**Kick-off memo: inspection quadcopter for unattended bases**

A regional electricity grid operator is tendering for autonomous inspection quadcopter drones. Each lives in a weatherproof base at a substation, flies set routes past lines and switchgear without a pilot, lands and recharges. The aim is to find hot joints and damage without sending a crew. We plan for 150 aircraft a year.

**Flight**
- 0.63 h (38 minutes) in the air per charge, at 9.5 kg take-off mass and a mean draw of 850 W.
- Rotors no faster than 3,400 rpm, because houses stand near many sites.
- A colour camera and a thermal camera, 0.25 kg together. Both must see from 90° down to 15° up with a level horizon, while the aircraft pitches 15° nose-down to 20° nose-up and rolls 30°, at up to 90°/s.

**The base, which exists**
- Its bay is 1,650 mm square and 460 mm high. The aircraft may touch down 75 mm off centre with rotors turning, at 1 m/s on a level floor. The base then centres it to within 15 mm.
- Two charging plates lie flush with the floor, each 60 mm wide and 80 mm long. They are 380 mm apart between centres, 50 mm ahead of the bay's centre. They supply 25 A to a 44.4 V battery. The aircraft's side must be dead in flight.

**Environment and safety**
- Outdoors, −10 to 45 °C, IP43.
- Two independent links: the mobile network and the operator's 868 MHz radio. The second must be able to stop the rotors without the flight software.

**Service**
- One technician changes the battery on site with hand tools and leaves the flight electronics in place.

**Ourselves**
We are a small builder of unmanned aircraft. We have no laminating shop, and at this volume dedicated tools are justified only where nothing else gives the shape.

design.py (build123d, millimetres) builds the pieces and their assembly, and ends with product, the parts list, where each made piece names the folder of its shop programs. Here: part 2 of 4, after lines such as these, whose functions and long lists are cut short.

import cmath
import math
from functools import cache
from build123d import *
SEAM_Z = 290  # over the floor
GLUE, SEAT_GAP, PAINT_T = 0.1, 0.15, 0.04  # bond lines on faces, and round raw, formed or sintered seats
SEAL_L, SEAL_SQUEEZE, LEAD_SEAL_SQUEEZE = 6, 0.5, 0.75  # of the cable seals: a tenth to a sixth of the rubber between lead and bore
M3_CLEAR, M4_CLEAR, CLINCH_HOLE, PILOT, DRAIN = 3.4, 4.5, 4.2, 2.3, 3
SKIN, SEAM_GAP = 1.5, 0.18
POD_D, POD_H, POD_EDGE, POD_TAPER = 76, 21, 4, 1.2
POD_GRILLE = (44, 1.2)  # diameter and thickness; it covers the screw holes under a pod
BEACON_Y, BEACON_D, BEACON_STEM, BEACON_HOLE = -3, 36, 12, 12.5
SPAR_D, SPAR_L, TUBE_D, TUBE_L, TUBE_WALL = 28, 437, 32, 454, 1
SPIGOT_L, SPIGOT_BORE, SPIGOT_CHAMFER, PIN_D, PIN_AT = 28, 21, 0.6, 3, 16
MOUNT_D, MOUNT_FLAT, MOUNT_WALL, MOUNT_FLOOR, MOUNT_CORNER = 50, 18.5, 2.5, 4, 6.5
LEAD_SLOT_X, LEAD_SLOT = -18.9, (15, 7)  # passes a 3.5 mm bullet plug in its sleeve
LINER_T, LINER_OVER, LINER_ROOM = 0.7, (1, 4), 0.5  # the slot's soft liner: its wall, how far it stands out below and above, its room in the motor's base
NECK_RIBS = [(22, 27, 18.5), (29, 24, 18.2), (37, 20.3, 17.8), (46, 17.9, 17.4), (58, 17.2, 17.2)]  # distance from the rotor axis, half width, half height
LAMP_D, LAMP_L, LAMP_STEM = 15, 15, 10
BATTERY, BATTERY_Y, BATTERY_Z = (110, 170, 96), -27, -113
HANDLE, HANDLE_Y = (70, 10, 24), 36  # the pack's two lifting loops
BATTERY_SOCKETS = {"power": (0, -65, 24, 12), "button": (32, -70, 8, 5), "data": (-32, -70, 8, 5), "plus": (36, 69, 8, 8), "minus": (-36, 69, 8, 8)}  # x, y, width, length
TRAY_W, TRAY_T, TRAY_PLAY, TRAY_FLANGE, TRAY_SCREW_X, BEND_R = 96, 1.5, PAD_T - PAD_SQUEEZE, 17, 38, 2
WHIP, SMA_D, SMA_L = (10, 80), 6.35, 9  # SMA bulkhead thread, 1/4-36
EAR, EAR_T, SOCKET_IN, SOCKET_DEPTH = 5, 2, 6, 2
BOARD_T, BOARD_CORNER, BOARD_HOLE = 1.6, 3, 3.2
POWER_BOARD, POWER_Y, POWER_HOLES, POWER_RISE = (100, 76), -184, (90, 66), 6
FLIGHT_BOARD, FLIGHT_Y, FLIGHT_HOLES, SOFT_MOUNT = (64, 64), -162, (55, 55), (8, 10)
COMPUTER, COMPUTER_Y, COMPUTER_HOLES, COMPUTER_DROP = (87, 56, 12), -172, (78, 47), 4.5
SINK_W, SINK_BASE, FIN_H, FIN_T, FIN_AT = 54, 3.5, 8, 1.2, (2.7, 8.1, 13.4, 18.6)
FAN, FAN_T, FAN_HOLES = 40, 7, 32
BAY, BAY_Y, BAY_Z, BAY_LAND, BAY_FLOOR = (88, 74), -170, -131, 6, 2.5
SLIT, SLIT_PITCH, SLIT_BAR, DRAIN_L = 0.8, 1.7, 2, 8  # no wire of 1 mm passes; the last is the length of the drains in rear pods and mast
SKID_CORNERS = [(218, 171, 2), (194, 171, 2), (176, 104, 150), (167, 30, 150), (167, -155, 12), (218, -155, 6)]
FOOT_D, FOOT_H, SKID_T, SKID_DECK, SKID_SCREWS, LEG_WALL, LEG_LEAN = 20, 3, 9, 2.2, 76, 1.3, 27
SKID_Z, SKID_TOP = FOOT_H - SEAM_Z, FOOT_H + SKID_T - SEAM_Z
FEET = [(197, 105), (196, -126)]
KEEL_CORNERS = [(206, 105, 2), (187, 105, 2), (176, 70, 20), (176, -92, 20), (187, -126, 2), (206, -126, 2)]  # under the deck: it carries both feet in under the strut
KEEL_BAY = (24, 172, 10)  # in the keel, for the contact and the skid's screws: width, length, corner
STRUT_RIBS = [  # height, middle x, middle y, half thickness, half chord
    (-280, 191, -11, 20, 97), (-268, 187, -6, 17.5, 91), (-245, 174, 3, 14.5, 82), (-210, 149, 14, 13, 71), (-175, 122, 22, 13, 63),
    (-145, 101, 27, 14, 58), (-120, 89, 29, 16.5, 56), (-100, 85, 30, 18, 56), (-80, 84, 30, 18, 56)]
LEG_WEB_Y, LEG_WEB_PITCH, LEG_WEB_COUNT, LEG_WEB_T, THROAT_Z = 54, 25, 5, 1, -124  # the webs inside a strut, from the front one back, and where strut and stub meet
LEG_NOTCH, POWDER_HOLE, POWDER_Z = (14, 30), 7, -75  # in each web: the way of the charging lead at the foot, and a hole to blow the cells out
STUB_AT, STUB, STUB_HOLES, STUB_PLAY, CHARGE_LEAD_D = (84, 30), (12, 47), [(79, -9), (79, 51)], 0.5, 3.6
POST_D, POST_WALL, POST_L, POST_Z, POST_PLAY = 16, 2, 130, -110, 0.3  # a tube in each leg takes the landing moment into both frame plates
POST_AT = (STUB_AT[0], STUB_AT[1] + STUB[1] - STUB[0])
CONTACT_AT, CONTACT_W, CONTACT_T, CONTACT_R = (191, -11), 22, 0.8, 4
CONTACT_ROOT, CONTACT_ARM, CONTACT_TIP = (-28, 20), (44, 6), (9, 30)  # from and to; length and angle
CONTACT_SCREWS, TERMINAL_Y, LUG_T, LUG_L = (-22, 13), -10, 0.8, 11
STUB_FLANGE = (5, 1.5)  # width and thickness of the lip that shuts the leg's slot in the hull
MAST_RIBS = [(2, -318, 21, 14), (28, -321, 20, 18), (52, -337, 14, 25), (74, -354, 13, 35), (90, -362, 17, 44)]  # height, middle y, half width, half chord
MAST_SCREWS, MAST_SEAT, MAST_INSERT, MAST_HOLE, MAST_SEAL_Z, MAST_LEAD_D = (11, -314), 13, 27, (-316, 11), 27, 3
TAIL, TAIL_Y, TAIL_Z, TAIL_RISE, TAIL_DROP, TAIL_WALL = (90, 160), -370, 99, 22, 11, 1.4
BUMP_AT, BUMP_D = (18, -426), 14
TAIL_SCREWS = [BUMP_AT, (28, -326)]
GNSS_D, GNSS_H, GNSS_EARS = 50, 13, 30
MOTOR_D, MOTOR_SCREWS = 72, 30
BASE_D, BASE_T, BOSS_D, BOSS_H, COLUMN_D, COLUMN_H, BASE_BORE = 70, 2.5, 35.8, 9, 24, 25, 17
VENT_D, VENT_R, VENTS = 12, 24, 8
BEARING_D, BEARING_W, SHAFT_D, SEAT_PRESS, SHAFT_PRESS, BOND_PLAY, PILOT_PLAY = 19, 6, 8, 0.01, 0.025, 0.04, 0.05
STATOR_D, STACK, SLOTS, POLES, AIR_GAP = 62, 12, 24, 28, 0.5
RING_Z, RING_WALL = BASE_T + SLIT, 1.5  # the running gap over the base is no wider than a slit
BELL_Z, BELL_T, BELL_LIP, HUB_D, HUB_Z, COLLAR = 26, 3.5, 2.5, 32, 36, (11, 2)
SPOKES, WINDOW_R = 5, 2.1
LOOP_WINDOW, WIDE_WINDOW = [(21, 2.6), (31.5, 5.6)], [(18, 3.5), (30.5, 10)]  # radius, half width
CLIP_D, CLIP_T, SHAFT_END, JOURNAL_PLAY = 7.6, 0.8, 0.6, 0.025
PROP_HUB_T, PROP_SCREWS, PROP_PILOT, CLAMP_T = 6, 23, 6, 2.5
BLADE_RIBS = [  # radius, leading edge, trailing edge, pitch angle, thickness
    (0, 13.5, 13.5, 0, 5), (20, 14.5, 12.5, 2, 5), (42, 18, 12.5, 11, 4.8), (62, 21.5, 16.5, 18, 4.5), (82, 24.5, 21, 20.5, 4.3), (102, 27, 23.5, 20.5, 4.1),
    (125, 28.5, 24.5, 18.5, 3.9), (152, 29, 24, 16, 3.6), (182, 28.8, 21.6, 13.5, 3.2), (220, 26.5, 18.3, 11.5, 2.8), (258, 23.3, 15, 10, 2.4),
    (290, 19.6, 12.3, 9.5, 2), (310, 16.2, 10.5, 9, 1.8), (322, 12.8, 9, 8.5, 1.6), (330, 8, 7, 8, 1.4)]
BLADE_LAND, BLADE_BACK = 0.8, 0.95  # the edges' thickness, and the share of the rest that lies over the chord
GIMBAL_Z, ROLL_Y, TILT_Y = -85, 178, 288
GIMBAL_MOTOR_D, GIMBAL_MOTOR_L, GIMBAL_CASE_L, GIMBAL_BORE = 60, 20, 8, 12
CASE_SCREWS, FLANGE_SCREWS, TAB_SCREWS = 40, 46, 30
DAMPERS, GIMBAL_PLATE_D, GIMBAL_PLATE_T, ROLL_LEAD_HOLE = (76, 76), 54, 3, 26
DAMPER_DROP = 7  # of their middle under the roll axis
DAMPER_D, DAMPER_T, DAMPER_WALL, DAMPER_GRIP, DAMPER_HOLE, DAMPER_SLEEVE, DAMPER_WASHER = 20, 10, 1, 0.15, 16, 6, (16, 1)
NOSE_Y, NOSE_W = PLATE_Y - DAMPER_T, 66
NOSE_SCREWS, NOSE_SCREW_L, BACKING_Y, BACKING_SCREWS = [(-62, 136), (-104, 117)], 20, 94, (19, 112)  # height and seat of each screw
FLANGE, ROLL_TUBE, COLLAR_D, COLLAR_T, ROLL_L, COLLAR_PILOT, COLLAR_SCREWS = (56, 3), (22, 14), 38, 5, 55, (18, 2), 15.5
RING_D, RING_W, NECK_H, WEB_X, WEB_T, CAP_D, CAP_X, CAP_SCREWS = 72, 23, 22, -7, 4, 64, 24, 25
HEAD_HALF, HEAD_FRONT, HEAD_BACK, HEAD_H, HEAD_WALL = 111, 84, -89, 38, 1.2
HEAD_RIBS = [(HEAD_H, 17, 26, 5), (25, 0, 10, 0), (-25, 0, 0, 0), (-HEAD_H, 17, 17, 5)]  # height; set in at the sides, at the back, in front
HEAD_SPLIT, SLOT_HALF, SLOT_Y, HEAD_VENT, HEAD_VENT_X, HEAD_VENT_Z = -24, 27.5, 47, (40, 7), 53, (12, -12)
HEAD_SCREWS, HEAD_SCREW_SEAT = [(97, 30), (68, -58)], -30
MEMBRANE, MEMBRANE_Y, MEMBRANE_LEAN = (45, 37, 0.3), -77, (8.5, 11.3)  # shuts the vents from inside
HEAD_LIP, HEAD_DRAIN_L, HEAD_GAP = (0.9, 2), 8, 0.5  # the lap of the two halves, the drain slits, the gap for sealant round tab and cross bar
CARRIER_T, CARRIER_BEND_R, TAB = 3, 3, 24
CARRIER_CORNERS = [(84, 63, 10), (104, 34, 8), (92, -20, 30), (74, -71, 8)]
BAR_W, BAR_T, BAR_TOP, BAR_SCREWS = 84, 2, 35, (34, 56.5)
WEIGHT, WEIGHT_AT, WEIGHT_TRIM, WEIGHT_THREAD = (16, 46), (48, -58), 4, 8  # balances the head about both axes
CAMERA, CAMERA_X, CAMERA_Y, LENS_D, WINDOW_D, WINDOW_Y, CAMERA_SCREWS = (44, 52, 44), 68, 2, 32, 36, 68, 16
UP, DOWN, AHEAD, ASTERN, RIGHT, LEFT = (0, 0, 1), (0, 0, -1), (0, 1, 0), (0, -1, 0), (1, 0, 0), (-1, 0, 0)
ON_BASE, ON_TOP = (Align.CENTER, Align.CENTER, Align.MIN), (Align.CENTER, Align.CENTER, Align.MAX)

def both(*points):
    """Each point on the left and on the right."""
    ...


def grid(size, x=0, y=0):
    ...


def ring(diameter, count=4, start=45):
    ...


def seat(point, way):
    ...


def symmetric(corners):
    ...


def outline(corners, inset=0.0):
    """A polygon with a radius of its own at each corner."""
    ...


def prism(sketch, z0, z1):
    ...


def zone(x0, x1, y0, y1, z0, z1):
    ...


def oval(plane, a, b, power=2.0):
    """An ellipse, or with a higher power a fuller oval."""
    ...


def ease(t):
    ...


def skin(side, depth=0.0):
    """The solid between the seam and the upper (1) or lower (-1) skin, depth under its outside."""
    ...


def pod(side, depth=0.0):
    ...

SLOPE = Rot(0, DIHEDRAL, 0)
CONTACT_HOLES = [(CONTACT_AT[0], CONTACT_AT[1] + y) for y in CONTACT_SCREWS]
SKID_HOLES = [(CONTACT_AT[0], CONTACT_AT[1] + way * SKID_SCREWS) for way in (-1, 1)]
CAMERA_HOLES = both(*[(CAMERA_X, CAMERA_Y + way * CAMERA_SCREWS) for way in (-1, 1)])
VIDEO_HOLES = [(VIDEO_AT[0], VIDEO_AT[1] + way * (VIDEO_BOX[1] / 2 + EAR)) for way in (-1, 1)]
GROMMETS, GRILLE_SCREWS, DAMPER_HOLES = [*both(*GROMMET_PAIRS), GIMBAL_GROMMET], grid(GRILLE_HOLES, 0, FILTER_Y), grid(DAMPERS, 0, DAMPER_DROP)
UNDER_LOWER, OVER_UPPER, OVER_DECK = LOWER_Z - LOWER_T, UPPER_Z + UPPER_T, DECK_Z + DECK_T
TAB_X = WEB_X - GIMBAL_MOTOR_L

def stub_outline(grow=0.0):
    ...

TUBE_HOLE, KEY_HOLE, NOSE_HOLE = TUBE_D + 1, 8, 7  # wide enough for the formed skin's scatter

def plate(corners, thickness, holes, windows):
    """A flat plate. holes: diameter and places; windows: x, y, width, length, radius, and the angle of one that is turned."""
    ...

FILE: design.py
@cache
def rear_pod():
    neck = Solid.make_loft([oval(Plane(SLOPE * Plane.YZ.offset(run).location), a, b) for run, a, b in NECK_RIBS])
    with BuildPart() as part:
        add([pod(1), pod(-1)])
        add(neck)
        with Locations(SLOPE * Pos(-POD_D / 2 - 1, 0) * Rot(0, 90, 0)):
            Cylinder(LAMP_D / 2, 6, align=ON_BASE)
        add([pod(1, SKIN), pod(-1, SKIN)], mode=Mode.SUBTRACT)
        with Locations(SLOPE * Rot(0, 90, 0)):
            Cylinder(TUBE_D / 2 + SEAT_GAP, POD_D, align=ON_BASE, mode=Mode.SUBTRACT)
            Cylinder(LAMP_STEM / 2 + SEAT_GAP, POD_D, align=ON_TOP, mode=Mode.SUBTRACT)
        with BuildSketch():
            Circle(MOUNT_D / 2 + 0.6)
            split(bisect_by=Plane.YZ.offset(MOUNT_FLAT + 2), keep=Keep.BOTTOM)  # the mount's flat leans out to 1.4 at its top
        extrude(amount=POD_D, mode=Mode.SUBTRACT)
        with Locations(*ring(MOTOR_SCREWS)):
            Cylinder(KEY_HOLE / 2, POD_D, align=ON_TOP, mode=Mode.SUBTRACT)
        with Locations(*[(0, way * (MOUNT_D / 2 + DRAIN), -POD_H) for way in (-1, 1)]):
            Box(DRAIN_L, SLIT, 4 * SKIN, mode=Mode.SUBTRACT)
    return part.part


def make_rear_pod_top():
    with BuildPart() as part:
        add(rear_pod())
        split(bisect_by=Plane(SLOPE).offset(GLUE / 2), keep=Keep.TOP)
    return part.part


def make_rear_pod_bottom():
    with BuildPart() as part:
        add(rear_pod())
        split(bisect_by=Plane(SLOPE).offset(-GLUE / 2), keep=Keep.BOTTOM)
    return part.part


def make_pod_grille():
    """It covers the four screw holes under a pod, with a slit below each to drain it."""
    with BuildPart() as part:
        with BuildSketch():
            Circle(POD_GRILLE[0] / 2)
            with Locations(*ring(MOTOR_SCREWS)):
                Rectangle(SLIT, KEY_HOLE - 1, mode=Mode.SUBTRACT)
        extrude(amount=-POD_GRILLE[1])
    return part.part


# ---------------------------------------------------------------- legs

def strut_loft(rows):
    return Solid.make_loft([oval(Plane((x, y, z), x_dir=ASTERN, z_dir=UP), chord, thick, 2.3) for z, x, y, thick, chord in rows])


def leg_frame(side):
    """A leg's own coordinates: z runs up its lean from the middle of its foot."""
    return Pos(side * STRUT_RIBS[0][1], 0, SKID_TOP) * Rot(0, -side * LEG_LEAN, 0)


def leg_webs():
    """The webs that keep the strut's two faces apart, from the frame down to the foot. Their edges lie in the walls."""
    strut = strut_loft([(z, x, y, thick - 0.6 * LEG_WALL, chord - LEG_WALL) for z, x, y, thick, chord in STRUT_RIBS]) & zone(0, 250, -150, 150, SKID_TOP + 1, THROAT_Z)
    stub = prism(stub_outline(-LEG_WALL / 2), THROAT_Z + 4, UNDER_LOWER - 2)
    shoulder = zone(STUB_AT[0] - STUB[0] + 5, STUB_AT[0] + STUB[0] + 2, 0, LEG_WEB_Y + LEG_WEB_T, THROAT_Z, THROAT_Z + 8)
    with BuildPart() as part:
        for k in range(LEG_WEB_COUNT):
            with BuildSketch(Plane.XZ.offset(k * LEG_WEB_PITCH - LEG_WEB_Y)):
                Rectangle(SKID_CORNERS[0][0], -SKID_TOP, align=(Align.MIN, Align.MAX))
                with Locations((CONTACT_AT[0], SKID_TOP)):
                    SlotOverall(2 * LEG_NOTCH[1], LEG_NOTCH[0], rotation=90 + LEG_LEAN, mode=Mode.SUBTRACT)
                with Locations((STUB_AT[0], POWDER_Z)):
                    Circle(POWDER_HOLE / 2, mode=Mode.SUBTRACT)
            extrude(amount=LEG_WEB_T / 2, both=True)
        add(strut.fuse(stub, shoulder), mode=Mode.INTERSECT)
    return part.part


@cache
def right_leg():
    room = [(z, x, y, thick - 1.3 * LEG_WALL, chord - 2 * LEG_WALL) for z, x, y, thick, chord in STRUT_RIBS]
    throat = [(room[5][0] - 1, room[5][1], room[5][2], room[5][3] - 1, room[5][4] - 1), (-122, STUB_AT[0] + 3, STUB_AT[1], STUB[0] - 3, STUB[1] - 4),
              (-104, *STUB_AT, STUB[0] - 3, STUB[1] - 6)]
    with BuildPart() as part:
        add(strut_loft(STRUT_RIBS))
        add(prism(stub_outline(STUB_FLANGE[0]), -140, -90) & skin(-1, -GLUE - STUB_FLANGE[1]))
        add(skin(-1, -GLUE), mode=Mode.SUBTRACT)
        split(bisect_by=Plane.XY.offset(SKID_TOP + GLUE), keep=Keep.TOP)
        add(prism(stub_outline(), -140, UNDER_LOWER) & skin(-1, -STUB_FLANGE[1] / 2))
        add(strut_loft(room) & zone(0, 250, -150, 150, SKID_TOP + 2, room[5][0]), mode=Mode.SUBTRACT)
        add(strut_loft(throat), mode=Mode.SUBTRACT)
        add(prism(stub_outline(-LEG_WALL - 0.4), -108, UNDER_LOWER - 3) & zone(0, 250, -150, LEG_WEB_Y - LEG_WEB_T, -150, 0), mode=Mode.SUBTRACT)
        with BuildSketch(Plane.XY.offset(UNDER_LOWER)):
            with Locations(*[(STUB_AT[0], y) for _, y in STUB_HOLES]):
                Rectangle(2 * STUB[0], 13)
            add(stub_outline(-LEG_WALL / 2), mode=Mode.INTERSECT)
        extrude(amount=-13)
        with Locations((*POST_AT, UNDER_LOWER)):
            Cylinder(STUB[0] - 1, UNDER_LOWER - POST_Z + 2, align=ON_TOP)
        with BuildSketch(Plane.XY.offset(SKID_TOP)):
            with Locations(CONTACT_AT):
                SlotOverall(2 * SKID_SCREWS - 20, 18, rotation=90)
        extrude(amount=3, mode=Mode.SUBTRACT)
        with Locations(*[(x, y, SKID_TOP + 1) for x, y in SKID_HOLES]):
            Cylinder(3.5, 8, align=ON_BASE)
        with Locations(*[(x, y, SKID_TOP) for x, y in SKID_HOLES]):
            Cylinder(PILOT / 2, 10, align=ON_BASE, mode=Mode.SUBTRACT)
        with Locations(*[(x, y, UNDER_LOWER) for x, y in STUB_HOLES]):
            Cylinder(2.5, 8, align=ON_TOP, mode=Mode.SUBTRACT)
            Cylinder(M4_CLEAR / 2, 12, align=ON_TOP, mode=Mode.SUBTRACT)
        with Locations((*POST_AT, POST_Z)):
            Cylinder(POST_D / 2 + SEAT_GAP, POST_L, align=ON_BASE, mode=Mode.SUBTRACT)
            Cylinder(POST_D / 2 - POST_WALL - 0.5, 6, mode=Mode.SUBTRACT)
        add(leg_webs())
    return part.part


def make_right_leg():
    with BuildPart() as part:
        add(right_leg().moved(leg_frame(1).inverse()))
    return part.part


def make_left_leg():
    with BuildPart() as part:
        add(make_right_leg().mirror(Plane.YZ))
    return part.part


def make_leg_post():
    with BuildPart() as part:
        with BuildSketch():
            Circle(POST_D / 2)
            Circle(POST_D / 2 - POST_WALL, mode=Mode.SUBTRACT)
        extrude(amount=POST_L)
    return part.part


def contact_line():
    """The corners of the leaf's middle line, as it stands on the dock: y, and z from the top of its root."""
    (arm, droop), (tip, rise) = CONTACT_ARM, CONTACT_TIP
    knee = complex(CONTACT_ROOT[1], -CONTACT_T / 2)
    heel = knee + cmath.rect(arm, -math.radians(droop))
    return [(p.real, p.imag) for p in (complex(CONTACT_ROOT[0], knee.imag), knee, heel, heel + cmath.rect(tip, math.radians(rise - droop)))]


@cache
def make_charging_contact():
    with BuildPart() as part:
        with BuildSketch(Plane.YZ):
            with BuildLine():
                FilletPolyline(*contact_line(), radius=CONTACT_R + CONTACT_T / 2)
            trace(line_width=CONTACT_T)
        extrude(amount=CONTACT_W / 2, both=True)
        with Locations(*[(0, y) for y in CONTACT_SCREWS]):
            Hole(M3_CLEAR / 2)
        with Locations((0, TERMINAL_Y)):
            Hole(M4_CLEAR / 2)
    return part.part


CONTACT_Z = -make_charging_contact().bounding_box().min.Z - SEAM_Z


def make_right_skid():
    with BuildPart() as part:
        add(prism(outline(SKID_CORNERS), SKID_Z, SKID_TOP))
        fillet(part.edges().group_by(Axis.Z)[-1], 1.5)
        add(prism(outline(SKID_CORNERS, LEG_WALL + 0.3), SKID_Z, SKID_TOP - SKID_DECK), mode=Mode.SUBTRACT)
        with Locations(*[(x, y, SKID_Z) for x, y in FEET]):
            Cylinder(FOOT_D / 2 + 1, SKID_T - 1, align=ON_BASE)
        with BuildSketch(Plane.XY.offset(SKID_Z)):
            add(outline(KEEL_CORNERS))
            with Locations(CONTACT_AT):
                RectangleRounded(*KEEL_BAY, mode=Mode.SUBTRACT)
        extrude(amount=SKID_T - 1)
        with Locations(*[(x, y, CONTACT_Z) for x, y in CONTACT_HOLES]):
            Box(48.5, 10, SKID_TOP - CONTACT_Z - 1, align=ON_BASE)
            Cylinder(2, 6, align=ON_BASE, mode=Mode.SUBTRACT)
            Cylinder(M3_CLEAR / 2, 7, align=ON_BASE, mode=Mode.SUBTRACT)
        with Locations(*[(x, y, SKID_TOP) for x, y in SKID_HOLES]):
            Cylinder(M3_CLEAR / 2, 2 * SKID_T, mode=Mode.SUBTRACT)
        with BuildSketch(Plane.XY.offset(SKID_TOP)):
            with Locations((CONTACT_AT[0], CONTACT_AT[1] + TERMINAL_Y / 2)):
                SlotCenterToCenter(-TERMINAL_Y, 12, rotation=90)
        extrude(amount=-SKID_T, mode=Mode.SUBTRACT)
    return part.part


def make_left_skid():
    with BuildPart() as part:
        add(make_right_skid().mirror(Plane.YZ))
    return part.part


# ---------------------------------------------------------------- tail

def tail_dome(height, wall=0.0):
    """The upper (height above 0) or lower half of the tail pod."""
    sections, roll = [], min(1.4 * abs(height), 28)
    for turn in (0, 15, 30, 45, 60, 72, 82):
        c, s = math.cos(math.radians(turn)), math.sin(math.radians(turn))
        inset = roll - (roll - wall) * c
        sections.append(oval(Plane((0, TAIL_Y, TAIL_Z + (height - math.copysign(wall, height)) * s), x_dir=AHEAD, z_dir=UP), TAIL[1] / 2 - inset, TAIL[0] / 2 - inset, 2.75))
    return Solid.make_loft(sections)


def mast_loft(rows, wall=0.0):
    return Solid.make_loft([oval(Plane((0, y, z), x_dir=AHEAD, z_dir=UP), chord - 1.5 * wall, half - wall, 2.3) for z, y, half, chord in rows])


def make_tail_mast():
    with BuildPart() as part:
        add(tail_dome(-TAIL_DROP))
        add(mast_loft(MAST_RIBS).cut(skin(1, -GLUE)))
        add(tail_dome(-TAIL_DROP, TAIL_WALL), mode=Mode.SUBTRACT)
        add(mast_loft([(37, -326, 17, 19), *MAST_RIBS[2:4], (93, *MAST_RIBS[4][1:])], TAIL_WALL + 0.4), mode=Mode.SUBTRACT)
        with Locations(*both((GNSS_EARS, TAIL_Y, TAIL_Z), *[(x, y, TAIL_Z) for x, y in TAIL_SCREWS])):
            Cylinder(4.6, TAIL_DROP - 1, align=ON_TOP)
        with Locations(*both((GNSS_EARS, TAIL_Y, TAIL_Z))):
            Cylinder(PILOT / 2, 8.5, align=ON_TOP, mode=Mode.SUBTRACT)
        with Locations(*[seat((x, y, TAIL_Z - TAIL_DROP + 1), DOWN) for x, y in both(*TAIL_SCREWS)]):
            CounterBoreHole(M3_CLEAR / 2, 3.2, TAIL_DROP - 4, TAIL_DROP)
        with Locations(*both((*MAST_SCREWS, MAST_INSERT))):
            Cylinder(2, 12, align=ON_TOP, mode=Mode.SUBTRACT)
            Cylinder(2, 7, align=ON_BASE, mode=Mode.SUBTRACT)
        with Locations((0, MAST_HOLE[0], 0)):
            Cylinder(MAST_HOLE[1] / 2, 40, align=ON_BASE, mode=Mode.SUBTRACT)
        with Locations((0, MAST_HOLE[0], MAST_SEAL_Z + SEAL_L)):
            Box(SLIT, 40, DRAIN_L, align=(Align.CENTER, Align.MAX, Align.MIN), mode=Mode.SUBTRACT)
    return part.part


def make_tail_cover():
    with BuildPart() as part:
        add(tail_dome(TAIL_RISE))
        with Locations(*both((*BUMP_AT, TAIL_Z + TAIL_RISE - 5.5))):
            Sphere(BUMP_D / 2, rotation=(0, 90, 0))
        add(tail_dome(TAIL_RISE, TAIL_WALL), mode=Mode.SUBTRACT)
        with BuildSketch(Plane.XY.offset(TAIL_Z)):
            with Locations(*both(*TAIL_SCREWS)):
                Circle(3.3)
        posts = extrude(amount=TAIL_RISE, mode=Mode.PRIVATE)
        add(posts & tail_dome(TAIL_RISE, TAIL_WALL / 2))
        with Locations(*both(*[(x, y, TAIL_Z) for x, y in TAIL_SCREWS])):
            Cylinder(PILOT / 2, 8.5, align=ON_BASE, mode=Mode.SUBTRACT)
    return part.part


# ---------------------------------------------------------------- motors and propellers

def turned(profile):
    """A solid about z from its corners, radius and height."""
    with BuildPart() as part:
        with BuildSketch(Plane.XZ):
            with BuildLine():
                Polyline(*profile, close=True)
            make_face()
        revolve(axis=Axis.Z)
    return part.part


CLIP_Z, SHAFT_TOP, BELL_FLOOR, BELL_TOP = BOSS_H - BEARING_W, HUB_Z + PROP_HUB_T + CLAMP_T, BELL_Z + 0.5, BELL_Z + BELL_T
SEAT_R, COLUMN_R, LIP_R, RECESS_R = (BEARING_D - SEAT_PRESS) / 2, (COLUMN_D - BOND_PLAY) / 2, (MOTOR_D - BOND_PLAY) / 2 - RING_WALL, MOTOR_D / 2 - RING_WALL - 1.5
BASE_OUTSIDE = [(COLUMN_R - 0.5, COLUMN_H), (COLUMN_R, COLUMN_H - 0.5), (COLUMN_R, BOSS_H), (BOSS_D / 2, BOSS_H), (BOSS_D / 2, BASE_T), (BASE_D / 2, BASE_T), (BASE_D / 2, 0)]
BASE_INSIDE = [(SEAT_R + 0.3, COLUMN_H), (SEAT_R, COLUMN_H - 0.3), (SEAT_R, COLUMN_H - BEARING_W), (BASE_BORE / 2, COLUMN_H - BEARING_W), (BASE_BORE / 2, BOSS_H),
               (SEAT_R, BOSS_H), (SEAT_R, 0.3), (SEAT_R + 0.3, 0)]


def make_motor_base():
    with BuildPart() as part:
        add(turned(BASE_OUTSIDE + BASE_INSIDE[::-1]))
        with PolarLocations(VENT_R, VENTS):
            Hole(VENT_D / 2)
        with Locations(*ring(MOTOR_SCREWS)):
            Hole(2)
        with BuildSketch():
            with Locations((LEAD_SLOT_X, 0)):
                SlotOverall(*[size + 2 * LINER_ROOM for size in LEAD_SLOT], rotation=90)
        extrude(amount=BOSS_H, mode=Mode.SUBTRACT)
    return part.part


def bell_windows():
    with BuildSketch() as sketch:
        for rows, start in ((LOOP_WINDOW, 43), (WIDE_WINDOW, 43 + 180 / SPOKES)):
            (r0, w0), (r1, w1) = rows
            with PolarLocations(0, SPOKES, start):
                add(outline([(r0, -w0, WINDOW_R), (r1, -w1, WINDOW_R), (r1, w1, WINDOW_R), (r0, w0, WINDOW_R)]))
    return sketch.sketch


LIP_Z, COLLAR_Z = BELL_Z - BELL_LIP, HUB_Z - COLLAR[1]
BELL_OUTSIDE = [(HUB_D / 2, HUB_Z), (HUB_D / 2, BELL_TOP), (MOTOR_D / 2 - 1, BELL_TOP), (MOTOR_D / 2, BELL_TOP - 1), (MOTOR_D / 2, BELL_Z)]
BELL_LIP_SIDE = [(LIP_R - 0.4, LIP_Z), (LIP_R, LIP_Z + 0.4), (LIP_R, BELL_Z)]
BELL_RECESS = [(RECESS_R, LIP_Z), (RECESS_R, BELL_FLOOR), (SHAFT_D / 2, BELL_FLOOR)]
BELL_COUNTERBORE = [(COLLAR[0] / 2 + 0.5, HUB_Z), (COLLAR[0] / 2 + 0.5, COLLAR_Z), (SHAFT_D / 2 + 0.4, COLLAR_Z), (SHAFT_D / 2, COLLAR_Z - 0.4)]


def make_motor_bell():
    with BuildPart() as part:
        add(turned(BELL_OUTSIDE + BELL_LIP_SIDE[::-1] + BELL_RECESS + BELL_COUNTERBORE[::-1]))
        extrude(bell_windows(), amount=HUB_Z, dir=UP, mode=Mode.SUBTRACT)
        with Locations(*ring(PROP_SCREWS, start=0)):
            Cylinder(1.5, HUB_Z, align=ON_BASE, mode=Mode.SUBTRACT)
    return part.part


SHAFT_R, TIGHT_R, PILOT_R, CLIP_GROOVE = (SHAFT_D - JOURNAL_PLAY) / 2, (SHAFT_D + SHAFT_PRESS) / 2, (PROP_PILOT - PILOT_PLAY) / 2, CLIP_T + 0.1
SHAFT_JOURNAL = [(SHAFT_R - 0.4, SHAFT_END), (SHAFT_R, SHAFT_END + 0.4), (SHAFT_R, BELL_FLOOR - 0.5), (TIGHT_R, BELL_FLOOR), (TIGHT_R, COLLAR_Z), (COLLAR[0] / 2, COLLAR_Z),
                 (COLLAR[0] / 2, HUB_Z - 0.2)]
SHAFT_PILOT = [(PILOT_R - 0.5, SHAFT_TOP), (PILOT_R, SHAFT_TOP - 0.5), (PILOT_R, HUB_Z - 0.2)]


def make_motor_shaft():
    with BuildPart() as part:
        add(turned([(0, SHAFT_END), *SHAFT_JOURNAL, *SHAFT_PILOT[::-1], (0, SHAFT_TOP)]))
        add(sleeve(2 * SHAFT_D, CLIP_D, CLIP_Z - CLIP_GROOVE, CLIP_Z), mode=Mode.SUBTRACT)
    return part.part


def make_stator():
    with BuildPart() as part:
        with BuildSketch():
            Circle(STATOR_D / 2)
            with PolarLocations(STATOR_D / 2 - 5, SLOTS, 180 / SLOTS):
                Rectangle(12, 1, mode=Mode.SUBTRACT)
            Circle(COLUMN_D / 2, mode=Mode.SUBTRACT)
        extrude(amount=STACK)
        with BuildSketch(Plane.XY.offset(-3)):
            with PolarLocations(STATOR_D / 2 - 6.5, SLOTS):
                Rectangle(9, 4)
        extrude(amount=STACK + 6)
    return part.part


def make_magnet_ring():
    inner = MOTOR_D / 2 - RING_WALL
    with BuildPart() as part:
        add(turned([(inner, RING_Z), (MOTOR_D / 2, RING_Z), (MOTOR_D / 2, BELL_Z), (inner, BELL_Z)]))
        with BuildSketch(Plane.XY.offset(BOSS_H)):
            with PolarLocations(STATOR_D / 2 + AIR_GAP, POLES):
                Rectangle(3.4, 5.6, align=(Align.MIN, Align.CENTER))
        extrude(amount=STACK)
    return part.part


def blade_chords(hand):
    """Each section from tip to tip: its place, its two edges (y, z) and its thickness. hand 1 turns anticlockwise."""
    rows = []
    for way, (radius, lead, trail, angle, thick) in [(-1, row) for row in BLADE_RIBS[:0:-1]] + [(1, row) for row in BLADE_RIBS]:
        slope = math.tan(math.radians(angle))
        rows.append((way * radius, *sorted([(way * hand * lead, lead * slope), (-way * hand * trail, -trail * slope)]), thick, way * hand if radius else 0))
    return rows


def propeller(hand):
    sections = []
    for x, (y0, z0), (y1, z1), thick, nose in blade_chords(hand):
        share = 0.5 + (BLADE_BACK - 0.5) * ease(abs(x) / 60)
        rows = []
        for way, part_of in ((1, share), (-1, 1 - share)):
            spots = [(1 - math.cos(math.pi * k / 8)) / 2 for k in range(9)]
            hump = [(4 * t * (1 - t)) ** 0.75 * (1 + 0.8 * nose * ease(abs(x) / 60) * (t - 0.5)) for t in spots]
            rows.append([Vector(x, y0 + (y1 - y0) * t, z0 + (z1 - z0) * t + way * (BLADE_LAND / 2 + part_of * (thick - BLADE_LAND) * h)) for t, h in zip(spots, hump)])
        upper, lower = rows
        sections.append(Wire([Edge.make_spline(upper, parameters=list(range(9))), Edge.make_line(upper[-1], lower[-1]),
                              Edge.make_spline(lower[::-1], parameters=list(range(9))), Edge.make_line(lower[0], upper[0])]))
    with BuildPart() as part:
        add(Solid.make_loft(sections))
        Cone(HUB_D / 2 + 0.6, HUB_D / 2 + 0.4, PROP_HUB_T / 2, align=ON_BASE, rotation=(0, 0, 90))
        Cone(HUB_D / 2 + 0.4, HUB_D / 2 + 0.6, PROP_HUB_T / 2, align=ON_TOP, rotation=(0, 0, 90))
    return part.part


def drilled_propeller(hand):
    with BuildPart() as part:
        add(propeller(hand))
        Cylinder(PROP_PILOT / 2, 20, mode=Mode.SUBTRACT)
        with Locations(*ring(PROP_SCREWS)):
            Cylinder(M3_CLEAR / 2, 20, mode=Mode.SUBTRACT)
    return part.part


def make_clockwise_propeller():
    return drilled_propeller(-1)


def make_anticlockwise_propeller():
    return drilled_propeller(1)


def make_propeller_clamp():
    with BuildPart() as part:
        with BuildSketch():
            Circle(HUB_D / 2)
            Circle(PROP_PILOT / 2 + 0.2, mode=Mode.SUBTRACT)
            with Locations(*ring(PROP_SCREWS)):
                Circle(M3_CLEAR / 2, mode=Mode.SUBTRACT)
        extrude(amount=CLAMP_T)
    return part.part


# ---------------------------------------------------------------- gimbal

def make_nose_mount():
    face = Plane((0, NOSE_Y, GIMBAL_Z), x_dir=RIGHT, z_dir=ASTERN)
    with BuildPart() as part:
        with BuildSketch(face):
            RectangleRounded(NOSE_W, NOSE_W, 7)
        extrude(amount=60)
        with BuildSketch(face.offset(3)):
            RectangleRounded(NOSE_W - 4, NOSE_W - 4, 5)
            with Locations(*[(0, z - GIMBAL_Z) for z, _ in NOSE_SCREWS]):
                Circle(6, mode=Mode.SUBTRACT)
        extrude(amount=60, mode=Mode.SUBTRACT)
        with BuildSketch(face):
            for x, z in grid(DAMPERS, 0, -DAMPER_DROP):
                SlotCenterPoint((0.85 * x, 0.85 * z), (x, z), DAMPER_WASHER[0] + 1)
        extrude(amount=11)
        with Locations(*[seat((x, NOSE_Y, GIMBAL_Z + z), AHEAD) for x, z in grid(DAMPERS, 0, -DAMPER_DROP)]):
            Cylinder(2.5, 8, align=ON_TOP, mode=Mode.SUBTRACT)
        add(skin(-1, -GLUE), mode=Mode.SUBTRACT)
        for z, y in NOSE_SCREWS:
            with Locations(seat((0, NOSE_Y, z), AHEAD)):
                CounterBoreHole(M4_CLEAR / 2, 4, NOSE_Y - y, 60)
        with Locations(face):
            Cylinder(ROLL_LEAD_HOLE / 2, 10, mode=Mode.SUBTRACT)
        with Locations(*both((NOSE_W / 5, NOSE_Y - 8, GIMBAL_Z - NOSE_W / 2))):
            Cylinder(DRAIN / 2, 6, mode=Mode.SUBTRACT)
    return part.part


def make_nose_backing():
    with BuildPart() as part:
        add(zone(-10, 10, BACKING_Y, NOSE_Y, NOSE_SCREWS[1][0] - 6, UNDER_LOWER))
        add(zone(-BACKING_SCREWS[0] - 6, BACKING_SCREWS[0] + 6, BACKING_SCREWS[1] - 6, NOSE_Y, UNDER_LOWER - 9, UNDER_LOWER))
        add(skin(-1, SKIN + GLUE), mode=Mode.INTERSECT)
        with Locations(*both((*BACKING_SCREWS, UNDER_LOWER))):
            Cylinder(2, 6, align=ON_TOP, mode=Mode.SUBTRACT)
            Cylinder(M3_CLEAR / 2, 10, align=ON_TOP, mode=Mode.SUBTRACT)
        with Locations(*[seat((0, y - NOSE_SCREW_L - 1, z), AHEAD) for z, y in NOSE_SCREWS]):
            Cylinder(2.5, 30, align=ON_BASE, mode=Mode.SUBTRACT)
        with Locations(seat((0, BACKING_Y, GIMBAL_Z), AHEAD)):
            Cylinder(GIMBAL_BORE / 2, 50, align=ON_BASE, mode=Mode.SUBTRACT)
    return part.part


def make_gimbal_plate():
    with BuildPart() as part:
        with BuildSketch() as sketch:
            Circle(GIMBAL_PLATE_D / 2)
            for x, y in DAMPER_HOLES:
                SlotCenterPoint((x / 2, y / 2), (x, y), DAMPER_D + 2)
            fillet([v for v in sketch.vertices() if abs(math.hypot(v.X, v.Y) - GIMBAL_PLATE_D / 2) < 0.01 and abs(v.X * v.Y) > 1], 5)
            for diameter, places in ((DAMPER_HOLE, DAMPER_HOLES), (M3_CLEAR, ring(CASE_SCREWS, start=0)), (ROLL_LEAD_HOLE, [(0, 0)])):
                with Locations(*places):
                    Circle(diameter / 2, mode=Mode.SUBTRACT)
        extrude(amount=GIMBAL_PLATE_T)
    return part.part


ARM_PILOT_R, ARM_END = (COLLAR_PILOT[0] - PILOT_PLAY) / 2, ROLL_L + COLLAR_PILOT[1]
ARM_OUTSIDE = [(ARM_PILOT_R - 0.4, ARM_END), (ARM_PILOT_R, ARM_END - 0.4), (ARM_PILOT_R, ROLL_L), (COLLAR_D / 2, ROLL_L), (COLLAR_D / 2, FLANGE[1]), (FLANGE[0] / 2, FLANGE[1]),
               (FLANGE[0] / 2, 0)]


def make_roll_arm():
    with BuildPart() as part:
        add(turned([*ARM_OUTSIDE, (ROLL_TUBE[1] / 2, 0), (ROLL_TUBE[1] / 2, ARM_END)]))
        add(sleeve(FLANGE[0], ROLL_TUBE[0], FLANGE[1], ROLL_L - COLLAR_T), mode=Mode.SUBTRACT)
        with Locations(*ring(FLANGE_SCREWS, start=0)):
            Cylinder(M3_CLEAR / 2, FLANGE[1], align=ON_BASE, mode=Mode.SUBTRACT)
        with Locations(*both((COLLAR_SCREWS, 0, ROLL_L))):
            Cylinder(1.5, COLLAR_T, align=ON_TOP, mode=Mode.SUBTRACT)
    return part.part


def make_plug_cover():
    with BuildPart() as part:
        with BuildSketch():
            with Locations((-19, 0)):
                RectangleRounded(16, 16, 3)
            Circle(ROLL_TUBE[0] / 2 + 0.5, mode=Mode.SUBTRACT)
        extrude(amount=14)
        with Locations((-FLANGE_SCREWS / 2, 0, 14)):
            CounterBoreHole(M3_CLEAR / 2, 3.05, 6)
    return part.part


COLLAR_Y = ROLL_Y + ROLL_L - TILT_Y
NECK_R, NECK_BORE, NECK_X, NECK_DEPTH = 6.5, 11, 3, 30  # the lined bore passes a six-way JST GH plug

MOTOR_SEAT_D, CAP_ROOM_D, WEB_BORE = GIMBAL_MOTOR_D + 0.4, GIMBAL_MOTOR_D + 2, 2 * GIMBAL_BORE


def ring_outline():
    """The tilt ring and its neck, seen along the tilt axis."""
    with BuildSketch() as sketch:
        Circle(RING_D / 2)
        Rectangle(-COLLAR_Y, NECK_H, align=(Align.MAX, Align.CENTER))
        fillet([v for v in sketch.vertices() if COLLAR_Y + 1 < v.X < -1 and abs(abs(v.Y) - NECK_H / 2) < 0.01], NECK_R)
    return sketch.sketch


def make_tilt_ring():
    with BuildPart() as part:
        extrude(Plane.YZ * ring_outline(), amount=RING_W / 2, both=True)
        add(zone(-COLLAR_D / 2, COLLAR_D / 2, COLLAR_Y, COLLAR_Y + COLLAR_T, -NECK_H / 2, NECK_H / 2))
        with Locations(Plane.YZ.offset(WEB_X)):
            Cylinder(MOTOR_SEAT_D / 2, RING_W, align=ON_TOP, mode=Mode.SUBTRACT)
            Cylinder(WEB_BORE / 2, RING_W, mode=Mode.SUBTRACT)
            with Locations(*ring(CASE_SCREWS)):
                Cylinder(M3_CLEAR / 2, RING_W, mode=Mode.SUBTRACT)
            with Locations(*ring(2 * CAP_SCREWS, 2, 90)):
                Cylinder(1.5, RING_W, mode=Mode.SUBTRACT)
        with Locations(Plane.YZ.offset(WEB_X + WEB_T)):
            Cylinder(CAP_ROOM_D / 2, RING_W, align=ON_BASE, mode=Mode.SUBTRACT)
        with Locations(seat((0, COLLAR_Y, 0), AHEAD)):
            Cylinder(COLLAR_PILOT[0] / 2, COLLAR_PILOT[1] + 0.5, align=ON_BASE, mode=Mode.SUBTRACT)
        with Locations(seat((NECK_X, COLLAR_Y, 0), AHEAD)):
            Cylinder(NECK_BORE / 2, NECK_DEPTH, align=ON_BASE, mode=Mode.SUBTRACT)
        with Locations(*[seat((x, COLLAR_Y, 0), AHEAD) for x in (-COLLAR_SCREWS, COLLAR_SCREWS)]):
            Cylinder(M3_CLEAR / 2, COLLAR_T, align=ON_BASE, mode=Mode.SUBTRACT)
    return part.part


CAP_SEAT, CAP_RIM = WEB_X + 20.6, RING_W / 2 + 0.3


def make_tilt_cap():
    with BuildPart() as part:
        with Locations((0, 0, CAP_RIM)):
            Cylinder(CAP_D / 2 + 1, CAP_X - CAP_RIM, align=ON_BASE)
        fillet(part.edges().sort_by(Axis.Z)[-1], 2.5)
        with Locations((0, 0, CAP_X - 1.5)):
            Cylinder(CAP_D / 2 - 1.2, CAP_X, align=ON_TOP, mode=Mode.SUBTRACT)
        with Locations(*[(x, y, CAP_X) for x, y in ring(2 * CAP_SCREWS, 2, 90)]):
            Cylinder(4.5, CAP_X - WEB_X - WEB_T, align=ON_TOP)
            CounterBoreHole(M3_CLEAR / 2, 3.1, CAP_X - CAP_SEAT)
    return part.part


TAB_RELIEF, TAB_ROOT = CARRIER_T, TAB_X - CARRIER_T - CARRIER_BEND_R


def carrier_outline():
    """The carrier's floor, open for the tilt ring and relieved at its tab."""
    with BuildSketch() as sketch:
        add(outline(symmetric(CARRIER_CORNERS)))
        with Locations((0, SLOT_Y - 8)):
            RectangleRounded(2 * -TAB_X, 150, 4, align=(Align.CENTER, Align.MAX), mode=Mode.SUBTRACT)
        with Locations((TAB_ROOT, 0)):
            Rectangle(10, 2 * (TAB + TAB_RELIEF), align=(Align.MIN, Align.CENTER), mode=Mode.SUBTRACT)
        with Locations(*[(TAB_ROOT, way * (TAB + TAB_RELIEF / 2)) for way in (-1, 1)]):
            SlotOverall(8, TAB_RELIEF, mode=Mode.SUBTRACT)
        with Locations(WEIGHT_AT):
            SlotCenterToCenter(2 * WEIGHT_TRIM, M4_CLEAR, rotation=90, mode=Mode.SUBTRACT)
        for diameter, places in ((M3_CLEAR, both(*HEAD_SCREWS) + CAMERA_HOLES), (CLINCH_HOLE, VIDEO_HOLES + both(BAR_SCREWS)),
                                 (22, both((CAMERA_X, CAMERA_Y))), (28, both((70, 42))), (26, [(48, -29)]), (14, both((89, 10), (76, -32)))):
            with Locations(*places):
                Circle(diameter / 2, mode=Mode.SUBTRACT)
    return sketch.sketch


def carrier_tab():
    """The straight part of the tab that the tilt motor turns, about the tilt axis."""
    with BuildSketch() as sketch:
        with Locations((0, TAB)):
            Rectangle(2 * TAB, TAB - HEAD_SPLIT - CARRIER_BEND_R, align=(Align.CENTER, Align.MAX))
        fillet(sketch.vertices().group_by(Axis.Y)[-1], 10)
        Circle(GIMBAL_BORE / 2 + 1, mode=Mode.SUBTRACT)
        with Locations(*ring(TAB_SCREWS)):
            Circle(M3_CLEAR / 2, mode=Mode.SUBTRACT)
    return sketch.sketch


def make_camera_carrier():
    with BuildPart() as part:
        add(prism(carrier_outline(), HEAD_SPLIT - CARRIER_T, HEAD_SPLIT))
        with BuildSketch(Plane.XZ):
            with Locations((TAB_ROOT, HEAD_SPLIT + CARRIER_BEND_R)):
                Circle(CARRIER_BEND_R + CARRIER_T)
                Circle(CARRIER_BEND_R, mode=Mode.SUBTRACT)
                Rectangle(10, 10, align=(Align.MIN, Align.MAX), mode=Mode.INTERSECT)
        extrude(amount=TAB, both=True)
        extrude(Plane.YZ.offset(TAB_X) * carrier_tab(), amount=-CARRIER_T)
    return part.part


def make_cross_bar():
    """An angle across the slot's end, which stiffens the carrier between the two cameras."""
    y, z = SLOT_Y + BAR_T / 2, HEAD_SPLIT + BAR_T / 2
    with BuildPart() as part:
        with BuildSketch(Plane.YZ):
            with BuildLine():
                FilletPolyline((y, BAR_TOP), (y, z), (CARRIER_CORNERS[0][1], z), radius=BEND_R + BAR_T / 2)
            trace(line_width=BAR_T)
        extrude(amount=BAR_W / 2, both=True)
        with Locations(*both((*BAR_SCREWS, z))):
            Cylinder(M3_CLEAR / 2, 2 * BAR_T, mode=Mode.SUBTRACT)
    return part.part


def make_balance_weight():
    with BuildPart() as part:
        Cylinder(WEIGHT[0] / 2, WEIGHT[1], align=ON_BASE)
        Cylinder(2, WEIGHT_THREAD + 1, align=ON_BASE, mode=Mode.SUBTRACT)
        Cylinder(1.65, WEIGHT_THREAD + 3, align=ON_BASE, mode=Mode.SUBTRACT)
    return part.part


def head_section(z, side, back, front):
    half, rear, nose = HEAD_HALF - side, HEAD_BACK + back, HEAD_FRONT - front
    with BuildSketch(Plane.XY.offset(z)) as sketch:
        with BuildLine():
            ThreePointArc((-half, nose - 16), (0, nose), (half, nose - 16))
            ThreePointArc((-half + 33 - back / 3, rear + 9), (0, rear), (half - 33 + back / 3, rear + 9))
            for way in (-1, 1):
                ThreePointArc((way * half, nose - 16), (way * (half - 5), -12), (way * (half - 33 + back / 3), rear + 9))
        make_face()
        fillet(sketch.vertices(), 6)
    return sketch.sketch.face().outer_wire()


@cache
def head_body(wall=0.0):
    shares = [(-1, 0.5, 0.35), (-0.6, 1, 1.1), (0.6, 1, 1), (1, 0.5, 0.35)]
    rows = [(z + wall * up, side + wall * across, back + wall * along, front + wall) for (z, side, back, front), (up, across, along) in zip(HEAD_RIBS, shares)]
    slot = zone(-SLOT_HALF - wall, SLOT_HALF + wall, 2 * HEAD_BACK, SLOT_Y + wall, -2 * HEAD_H, 2 * HEAD_H)
    return Solid.make_loft([head_section(*row) for row in rows], ruled=True).cut(slot)


LENS_Z = HEAD_SPLIT + CAMERA[2] / 2
VENT_SEATS = [Pos(side * HEAD_VENT_X, MEMBRANE_Y, 0) * Rot(0, 0, side * MEMBRANE_LEAN[0]) * Rot(-90 - MEMBRANE_LEAN[1], 0, 0) for side in (-1, 1)]  # z points into the head


@cache
def head_shell():
    with BuildPart() as part:
        with BuildSketch(Plane.XY.offset(-HEAD_H)):
            with Locations(*both(*HEAD_SCREWS)):
                Circle(4.4)
        extrude(amount=2 * HEAD_H)
        with Locations(*[seat((x, WINDOW_Y - 1.5, LENS_Z), AHEAD) for x in (-CAMERA_X, CAMERA_X)]):
            Cylinder(WINDOW_D / 2 + 1.6, 20, align=ON_BASE)
        with Locations(*VENT_SEATS):
            Box(MEMBRANE[0] + 8, MEMBRANE[1] + 1, 6, align=ON_TOP)
        posts = part.part
        add(head_body(), mode=Mode.REPLACE)
        add(head_body(HEAD_WALL).cut(posts), mode=Mode.SUBTRACT)
        with Locations(*[seat((x, WINDOW_Y, LENS_Z), AHEAD) for x in (-CAMERA_X, CAMERA_X)]):
            Cylinder(WINDOW_D / 2 + 0.3, 20, align=ON_BASE, mode=Mode.SUBTRACT)
            Cylinder(LENS_D / 2 - 1, 6, mode=Mode.SUBTRACT)
    return part.part


def make_head_top():
    with BuildPart() as part:
        add(head_shell())
        split(bisect_by=Plane.XY.offset(HEAD_SPLIT), keep=Keep.TOP)
        with BuildSketch(Plane.YZ.offset(TAB_X + 1)):
            with Locations((0, TAB + HEAD_GAP)):
                RectangleRounded(2 * (TAB + HEAD_GAP), 2 * HEAD_H, 10 + HEAD_GAP, align=(Align.CENTER, Align.MAX))
        extrude(amount=-CARRIER_T - 2, mode=Mode.SUBTRACT)
        add(zone(-BAR_W / 2 - 1, BAR_W / 2 + 1, SLOT_Y - 0.3, SLOT_Y + 3, HEAD_SPLIT, BAR_TOP + HEAD_GAP), mode=Mode.SUBTRACT)
        with Locations((0, HEAD_FRONT, HEAD_SPLIT + HEAD_DRAIN_L)):
            Box(SLIT, 4 * HEAD_WALL, HEAD_DRAIN_L, mode=Mode.SUBTRACT)
        with BuildSketch(Plane.XZ.offset(-HEAD_BACK)):
            with Locations(*both(*[(HEAD_VENT_X, z) for z in HEAD_VENT_Z])):
                SlotOverall(*HEAD_VENT)
        extrude(amount=-21, mode=Mode.SUBTRACT)
        with Locations(*both(*[(x, y, HEAD_SPLIT) for x, y in HEAD_SCREWS])):
            Cylinder(PILOT / 2, 10, align=ON_BASE, mode=Mode.SUBTRACT)
    return part.part


def head_band(wall, z0, z1):
    """A band of the lip, whose outside lies so far inside the head's. It ends beside the slot."""
    band = head_body(wall) & zone(-2 * HEAD_HALF, 2 * HEAD_HALF, 2 * HEAD_BACK, 2 * HEAD_FRONT, z0, z1)
    return band.cut(head_body(HEAD_WALL + SEAT_GAP + HEAD_LIP[0])).cut(zone(-SLOT_HALF - 5, SLOT_HALF + 5, 2 * HEAD_BACK, SLOT_Y + 5, -HEAD_H, 0))


def make_head_bottom():
    with BuildPart() as part:
        add(head_shell())
        split(bisect_by=Plane.XY.offset(HEAD_SPLIT), keep=Keep.BOTTOM)
        add(head_band(HEAD_WALL / 2, HEAD_SPLIT - HEAD_LIP[1], HEAD_SPLIT - GLUE))
        add(head_band(HEAD_WALL + SEAT_GAP, HEAD_SPLIT - GLUE, HEAD_SPLIT + HEAD_LIP[1]))
        add(zone(-SLOT_HALF - 3, SLOT_HALF + 3, CARRIER_CORNERS[-1][1] - 1, SLOT_Y + 3, HEAD_SPLIT - CARRIER_T - 0.3, 0), mode=Mode.SUBTRACT)
        with Locations(*both(*[(x, y, HEAD_SPLIT - CARRIER_T) for x, y in HEAD_SCREWS])):
            Cylinder(4.6, CARRIER_T, align=ON_BASE, mode=Mode.SUBTRACT)
        with Locations(*[seat((x, y, -HEAD_H), DOWN) for x, y in both(*HEAD_SCREWS)]):
            CounterBoreHole(M3_CLEAR / 2, 3.1, HEAD_H + HEAD_SCREW_SEAT)
        with Locations(*both((CAMERA_X, CAMERA_Y, -HEAD_H))):
            Box(SLIT, HEAD_DRAIN_L, 4 * HEAD_WALL, mode=Mode.SUBTRACT)
    return part.part


# ---------------------------------------------------------------- boards and heat sink

def bare_board(size, holes):
    corners = [(size[0] / 2, way * size[1] / 2, BOARD_CORNER) for way in (1, -1)]
    return plate(corners, BOARD_T, [(BOARD_HOLE, grid(holes))], [])


def make_power_board():
    return bare_board(POWER_BOARD, POWER_HOLES)


def make_flight_board():
    return bare_board(FLIGHT_BOARD, FLIGHT_HOLES)


def sink_section():
    points = [(-SINK_W / 2, SINK_BASE), (-SINK_W / 2, 0), (SINK_W / 2, 0), (SINK_W / 2, SINK_BASE)]
    for y in sorted([way * at for at in FIN_AT for way in (-1, 1)], reverse=True):
        points += [(y + FIN_T / 2, SINK_BASE), (y + FIN_T / 2, SINK_BASE + FIN_H), (y - FIN_T / 2, SINK_BASE + FIN_H), (y - FIN_T / 2, SINK_BASE)]
    return points


FAN_SCREWS = grid((FAN_HOLES, FAN_HOLES))[::3]


def make_heat_sink():
    with BuildPart() as part:
        with BuildSketch(Plane.YZ):
            Polygon(*sink_section(), align=None)
        extrude(amount=COMPUTER[0] / 2, both=True)
        with Locations(*grid(COMPUTER_HOLES)):
            Hole(M3_CLEAR / 2)
        with Locations(*FAN_SCREWS):
            Hole(1.5)
    return part.part


# ---------------------------------------------------------------- bought parts

def socket_screw(head, d, length):
    key = {3: 2, 4: 2.5}[d]
    with BuildPart() as part:
        add(turned([(0, -length), (0.38 * d, -length), (d / 2, 0.12 * d - length), *head]))
        with BuildSketch(Plane.XY.offset(head[-1][1])):
            RegularPolygon(key / 2, 6, major_radius=False)
        extrude(amount=-0.35 * d, mode=Mode.SUBTRACT)
    return part.part


@cache
def button_screw(d, length):
    """ISO 7380."""
    return socket_screw([(d / 2, 0), (0.95 * d, 0), (0.95 * d, 0.08 * d), (0.75 * d, 0.36 * d), (0.42 * d, 0.55 * d), (0, 0.55 * d)], d, length)


@cache
def cap_screw(d, length):
    """ISO 4762."""
    r = {3: 2.75, 4: 3.5}[d]
    return socket_screw([(d / 2, 0), (r, 0), (r, 0.9 * d), (0.9 * r, d), (0, d)], d, length)


@cache
def tapping_screw(length):
    with BuildPart() as part:
        add(turned([(0, -length), (0.3, -length), (1.45, 2.3 - length), (1.45, 0), (2.75, 0), (2.75, 1.4), (1.8, 2.4), (0, 2.4)]))
        with Locations((0, 0, 2.4)):
            Box(2.8, 0.7, 2.4, mode=Mode.SUBTRACT)
            Box(0.7, 2.8, 2.4, mode=Mode.SUBTRACT)
    return part.part


@cache
def sleeve(outer, bore, z0, z1):
    return turned([(bore / 2, z0), (outer / 2, z0), (outer / 2, z1), (bore / 2, z1)])


@cache
def clinch_nut():
    return turned([(1.5, -0.9), (2.1, -0.9), (2.1, 0), (3.15, 0), (3.15, 1.5), (1.5, 1.5)])


def dowel(length):
    r = PIN_D / 2
    return turned([(0, 0), (r - 0.3, 0), (r, 0.3), (r, length - 0.3), (r - 0.3, length), (0, length)])


@cache
def hexagon(across, bore, height):
    with BuildPart() as part:
        with BuildSketch():
            RegularPolygon(across / 2, 6, major_radius=False)
            Circle(bore / 2, mode=Mode.SUBTRACT)
        extrude(amount=height)
    return part.part


def damper(diameter, height, stud):
    """A silicone bobbin with an M3 stud below and an M3 thread above."""
    r = diameter / 2
    return turned([(0, -stud), (1.5, -stud), (1.5, 0), (r, 0), (r, 1), (0.8 * r, height / 2), (r, height - 1), (r, height), (1.5, height), (1.5, height - stud - 1), (0, height - stud - 1)])


def make_gimbal_damper():
    """One bush of a pair, as squeezed: its neck lies in the plate, 4 clear of the sleeve, and its far end grips the sleeve."""
    r, neck, bore, end = DAMPER_D / 2, DAMPER_HOLE / 2 + DAMPER_GRIP, DAMPER_SLEEVE / 2 - DAMPER_GRIP, DAMPER_WASHER[0] / 2
    foot, belly, top = 0.1 - GIMBAL_PLATE_T / 2, 0.4 * DAMPER_T, DAMPER_T + 2 * DAMPER_GRIP
    floor = top - 1.5 * DAMPER_WALL
    with BuildPart() as part:
        with BuildSketch(Plane.XZ):
            with BuildLine():
                Polyline((end, top), (bore, top), (bore, floor), (end - 0.7 * DAMPER_WALL, floor))
                ThreePointArc((end - 0.7 * DAMPER_WALL, floor), (r - DAMPER_WALL, belly), (r - DAMPER_WALL, DAMPER_WALL))
                Polyline((r - DAMPER_WALL, DAMPER_WALL), (neck - DAMPER_WALL, DAMPER_WALL), (neck - DAMPER_WALL, foot), (neck, foot), (neck, 0), (r, 0))
                ThreePointArc((r, 0), (r, belly), (end, top))
            make_face()
        revolve(axis=Axis.Z)
    return part.part


def make_ring_terminal():
    """Its barrel is bent up and takes the lead."""
    with BuildPart() as part:
        with BuildSketch():
            with Locations((0, TERMINAL_Y / 2)):
                SlotCenterToCenter(-TERMINAL_Y, 8, rotation=90)
            with Locations((0, TERMINAL_Y)):
                Circle(2.15, mode=Mode.SUBTRACT)
        extrude(amount=LUG_T)
        add(sleeve(5.6, CHARGE_LEAD_D + 0.1, LUG_T, LUG_L))
    return part.part


def make_lock_nut():
    """ISO 10511 M4."""
    with BuildPart() as part:
        add(hexagon(7, 4, 3.2))
        add(turned([(2, 3.2), (3.3, 3.2), (3.3, 4.5), (2.8, 5), (2, 5)]))
    return part.part


def make_membrane():
    with BuildPart() as part:
        with BuildSketch():
            RectangleRounded(*MEMBRANE[:2], 5)
        extrude(amount=MEMBRANE[2])
    return part.part


def make_whip():
    r, length = WHIP[0] / 2, WHIP[1]
    return turned([(0, SMA_L), (SMA_D / 2, SMA_L), (SMA_D / 2, 0), (r, 0), (r, -16), (0.7 * r, -22), (0.55 * r, 1.5 - length), (0.3 * r, -length), (0, -length)])


def make_circlip():
    with BuildPart() as part:
        add(sleeve(11.2, CLIP_D, -CLIP_T, 0))
        Box(12, 1.6, 3, align=(Align.MIN, Align.CENTER, Align.CENTER), mode=Mode.SUBTRACT)
    return part.part


def make_cable_bush():
    r = GIMBAL_BORE / 2
    return turned([(r - 0.5, 0.1 - CARRIER_T), (r + 1, 0.1 - CARRIER_T), (r + 1, 0), (r + 2.5, 0), (r + 2.5, 1), (r - 0.5, 1)])


def cable_seal(plane, bore, leads, squeeze=SEAL_SQUEEZE):
    """A soft insert at its free size: squeezed into its bore, it closes on each lead and holds it. leads: place and diameter."""
    with BuildPart() as part:
        with BuildSketch(plane):
            Circle(bore / 2 + squeeze)
            for u, v, diameter in leads:
                with Locations((u, v)):
                    Circle(diameter / 2 + 0.05, mode=Mode.SUBTRACT)
        extrude(amount=SEAL_L)
    return part.part


@cache
def potted_unit(size, screws):
    """A motor controller with a socket row at each end, cooling grooves and two sunk screw holes."""
    width, length, height = size
    with BuildPart() as part:
        with BuildSketch():
            RectangleRounded(width, length, 2)
        extrude(amount=height)
        with Locations(*both((6, 0, height), (10, 0, height))):
            Box(2, length - 10, 4, mode=Mode.SUBTRACT)
        with Locations(*[(0, way * length / 2, height / 2) for way in (-1, 1)]):
            Box(width - 4, 2 * SOCKET_DEPTH, height - 4, mode=Mode.SUBTRACT)
        with Locations(*[(0, way * screws, height) for way in (-1, 1)]):
            CounterBoreHole(M3_CLEAR / 2, 3.25, height - EAR_T)
    return part.part


@cache
def cased_unit(size):
    """An electronic unit with a screw ear and two sockets at each end, a socket row in each side, and cooling grooves."""
    width, length, height = size
    with BuildPart() as part:
        with BuildSketch():
            RectangleRounded(width, length, 3)
        extrude(amount=height)
        with Locations(*[(x * width / 6, 0, height) for x in (-2, 2)]):
            Box(2, length - 10, 2, mode=Mode.SUBTRACT)
        with Locations(*[(x, y, height / 2) for x, y in grid((width - 2 * SOCKET_IN, length))]):
            Box(7.5, 2 * SOCKET_DEPTH, height - 4, mode=Mode.SUBTRACT)
        with Locations(*both((width / 2, 0, height / 2))):
            Box(2 * SOCKET_DEPTH, length - 10, height - 4, mode=Mode.SUBTRACT)
        with BuildSketch():
            SlotOverall(length + 4 * EAR - 2, 2 * EAR - 2, rotation=90)
            with Locations(*[(0, way * (length / 2 + EAR)) for way in (-1, 1)]):
                Circle(M3_CLEAR / 2, mode=Mode.SUBTRACT)
        extrude(amount=EAR_T)
    return part.part


def make_battery():
    width, length, height = BATTERY
    with BuildPart() as part:
        with BuildSketch():
            RectangleRounded(width, length, 6)
        extrude(amount=height)
        chamfer(part.edges().group_by(Axis.Z)[0] + part.edges().group_by(Axis.Z)[-1], 2.5)
        for x, y, across, along in BATTERY_SOCKETS.values():
            with Locations((x, y, height)):
                Box(across, along, 6, mode=Mode.SUBTRACT)
        for way in (-1, 1):
            with BuildSketch(Plane.XZ.offset(way * HANDLE_Y)):
                with Locations((0, height)):
                    RectangleRounded(HANDLE[0], 2 * HANDLE[2], 10)
                    RectangleRounded(HANDLE[0] - 4, 2 * HANDLE[2] - 4, 8, mode=Mode.SUBTRACT)
            extrude(amount=HANDLE[1] / 2, both=True)
    return part.part


def make_computer():
    width, length, height = COMPUTER
    with BuildPart() as part:
        Box(width, length, BOARD_T, align=ON_BASE)
        Box(width - 18, length - 8, height, align=ON_BASE)
        with Locations((0, 0, height)):
            Box(width, length - 2, 3, align=ON_TOP)
        with Locations(*[(0, way * (length / 2 - 4), 6) for way in (-1, 1)]):
            Box(width - 26, 2 * SOCKET_DEPTH, 5, mode=Mode.SUBTRACT)
        with Locations((width / 2 - 9, 8, 6)):
            Box(2 * SOCKET_DEPTH, 6, 5, mode=Mode.SUBTRACT)
        with Locations(*grid(COMPUTER_HOLES)):
            Cylinder(3, height, align=ON_BASE)
            Hole(M3_CLEAR / 2)
    return part.part


def fan(size, thickness, holes, hole):
    with BuildPart() as part:
        with BuildSketch():
            RectangleRounded(size, size, 3)
            Circle(size / 2 - 1.5, mode=Mode.SUBTRACT)
            Circle(0.225 * size)
            with PolarLocations(0.34 * size, 7):
                Rectangle(0.3 * size, 3, rotation=15)
            with Locations(*grid((holes, holes))):
                Circle(hole / 2, mode=Mode.SUBTRACT)
        extrude(amount=thickness)
    return part.part


def make_gnss():
    with BuildPart() as part:
        Cylinder(GNSS_D / 2, GNSS_H, align=ON_BASE)
        fillet(part.edges().sort_by(Axis.Z)[-1], 4)
        with BuildSketch():
            SlotOverall(2 * GNSS_EARS + 8, 8)
            with Locations(*both((GNSS_EARS, 0))):
                Circle(M3_CLEAR / 2, mode=Mode.SUBTRACT)
        extrude(amount=EAR_T)
    return part.part


def make_beacon_dome():
    with BuildPart() as part:
        with BuildSketch(Plane.XZ):
            Ellipse(BEACON_D / 2, 14)
            Ellipse(BEACON_D / 2 - 1.5, 12.5, mode=Mode.SUBTRACT)
            Rectangle(BEACON_D, BEACON_D, align=Align.MIN, mode=Mode.INTERSECT)
        revolve(axis=Axis.Z)
    return part.part


def make_beacon_base():
    with BuildPart() as part:
        add(turned([(0, -8), (BEACON_STEM / 2, -8), (BEACON_STEM / 2, 0), (BEACON_D / 2, 0), (BEACON_D / 2, 3), (0, 3)]))
        with Locations((0, 0, 3)):
            Box(13, 13, 6, align=ON_BASE)
    return part.part


def panel_part(stem, head, height, length):
    """A lamp, vent or button: its head stands on z = 0 and its stem goes through the panel."""
    return turned([(0, -length), (stem / 2, -length), (stem / 2, 0), (head / 2, 0), (head / 2, 0.6 * height), (0.3 * head, height), (0, height)])


def belly_sensor(lens, size):
    with BuildPart() as part:
        with BuildSketch():
            RectangleRounded(*size[:2], 2)
        extrude(amount=size[2])
        Cylinder(lens / 2, BAY_FLOOR + 1, align=ON_TOP)
    return part.part


def make_gimbal_motor_case():
    with BuildPart() as part:
        add(sleeve(GIMBAL_MOTOR_D, GIMBAL_BORE + 4, 0, GIMBAL_CASE_L))
        with Locations(*ring(CASE_SCREWS, start=0)):
            Cylinder(1.5, 6, align=ON_BASE, mode=Mode.SUBTRACT)
    return part.part


OUTPUT_HOLES = ring(FLANGE_SCREWS, start=0) + ring(TAB_SCREWS)
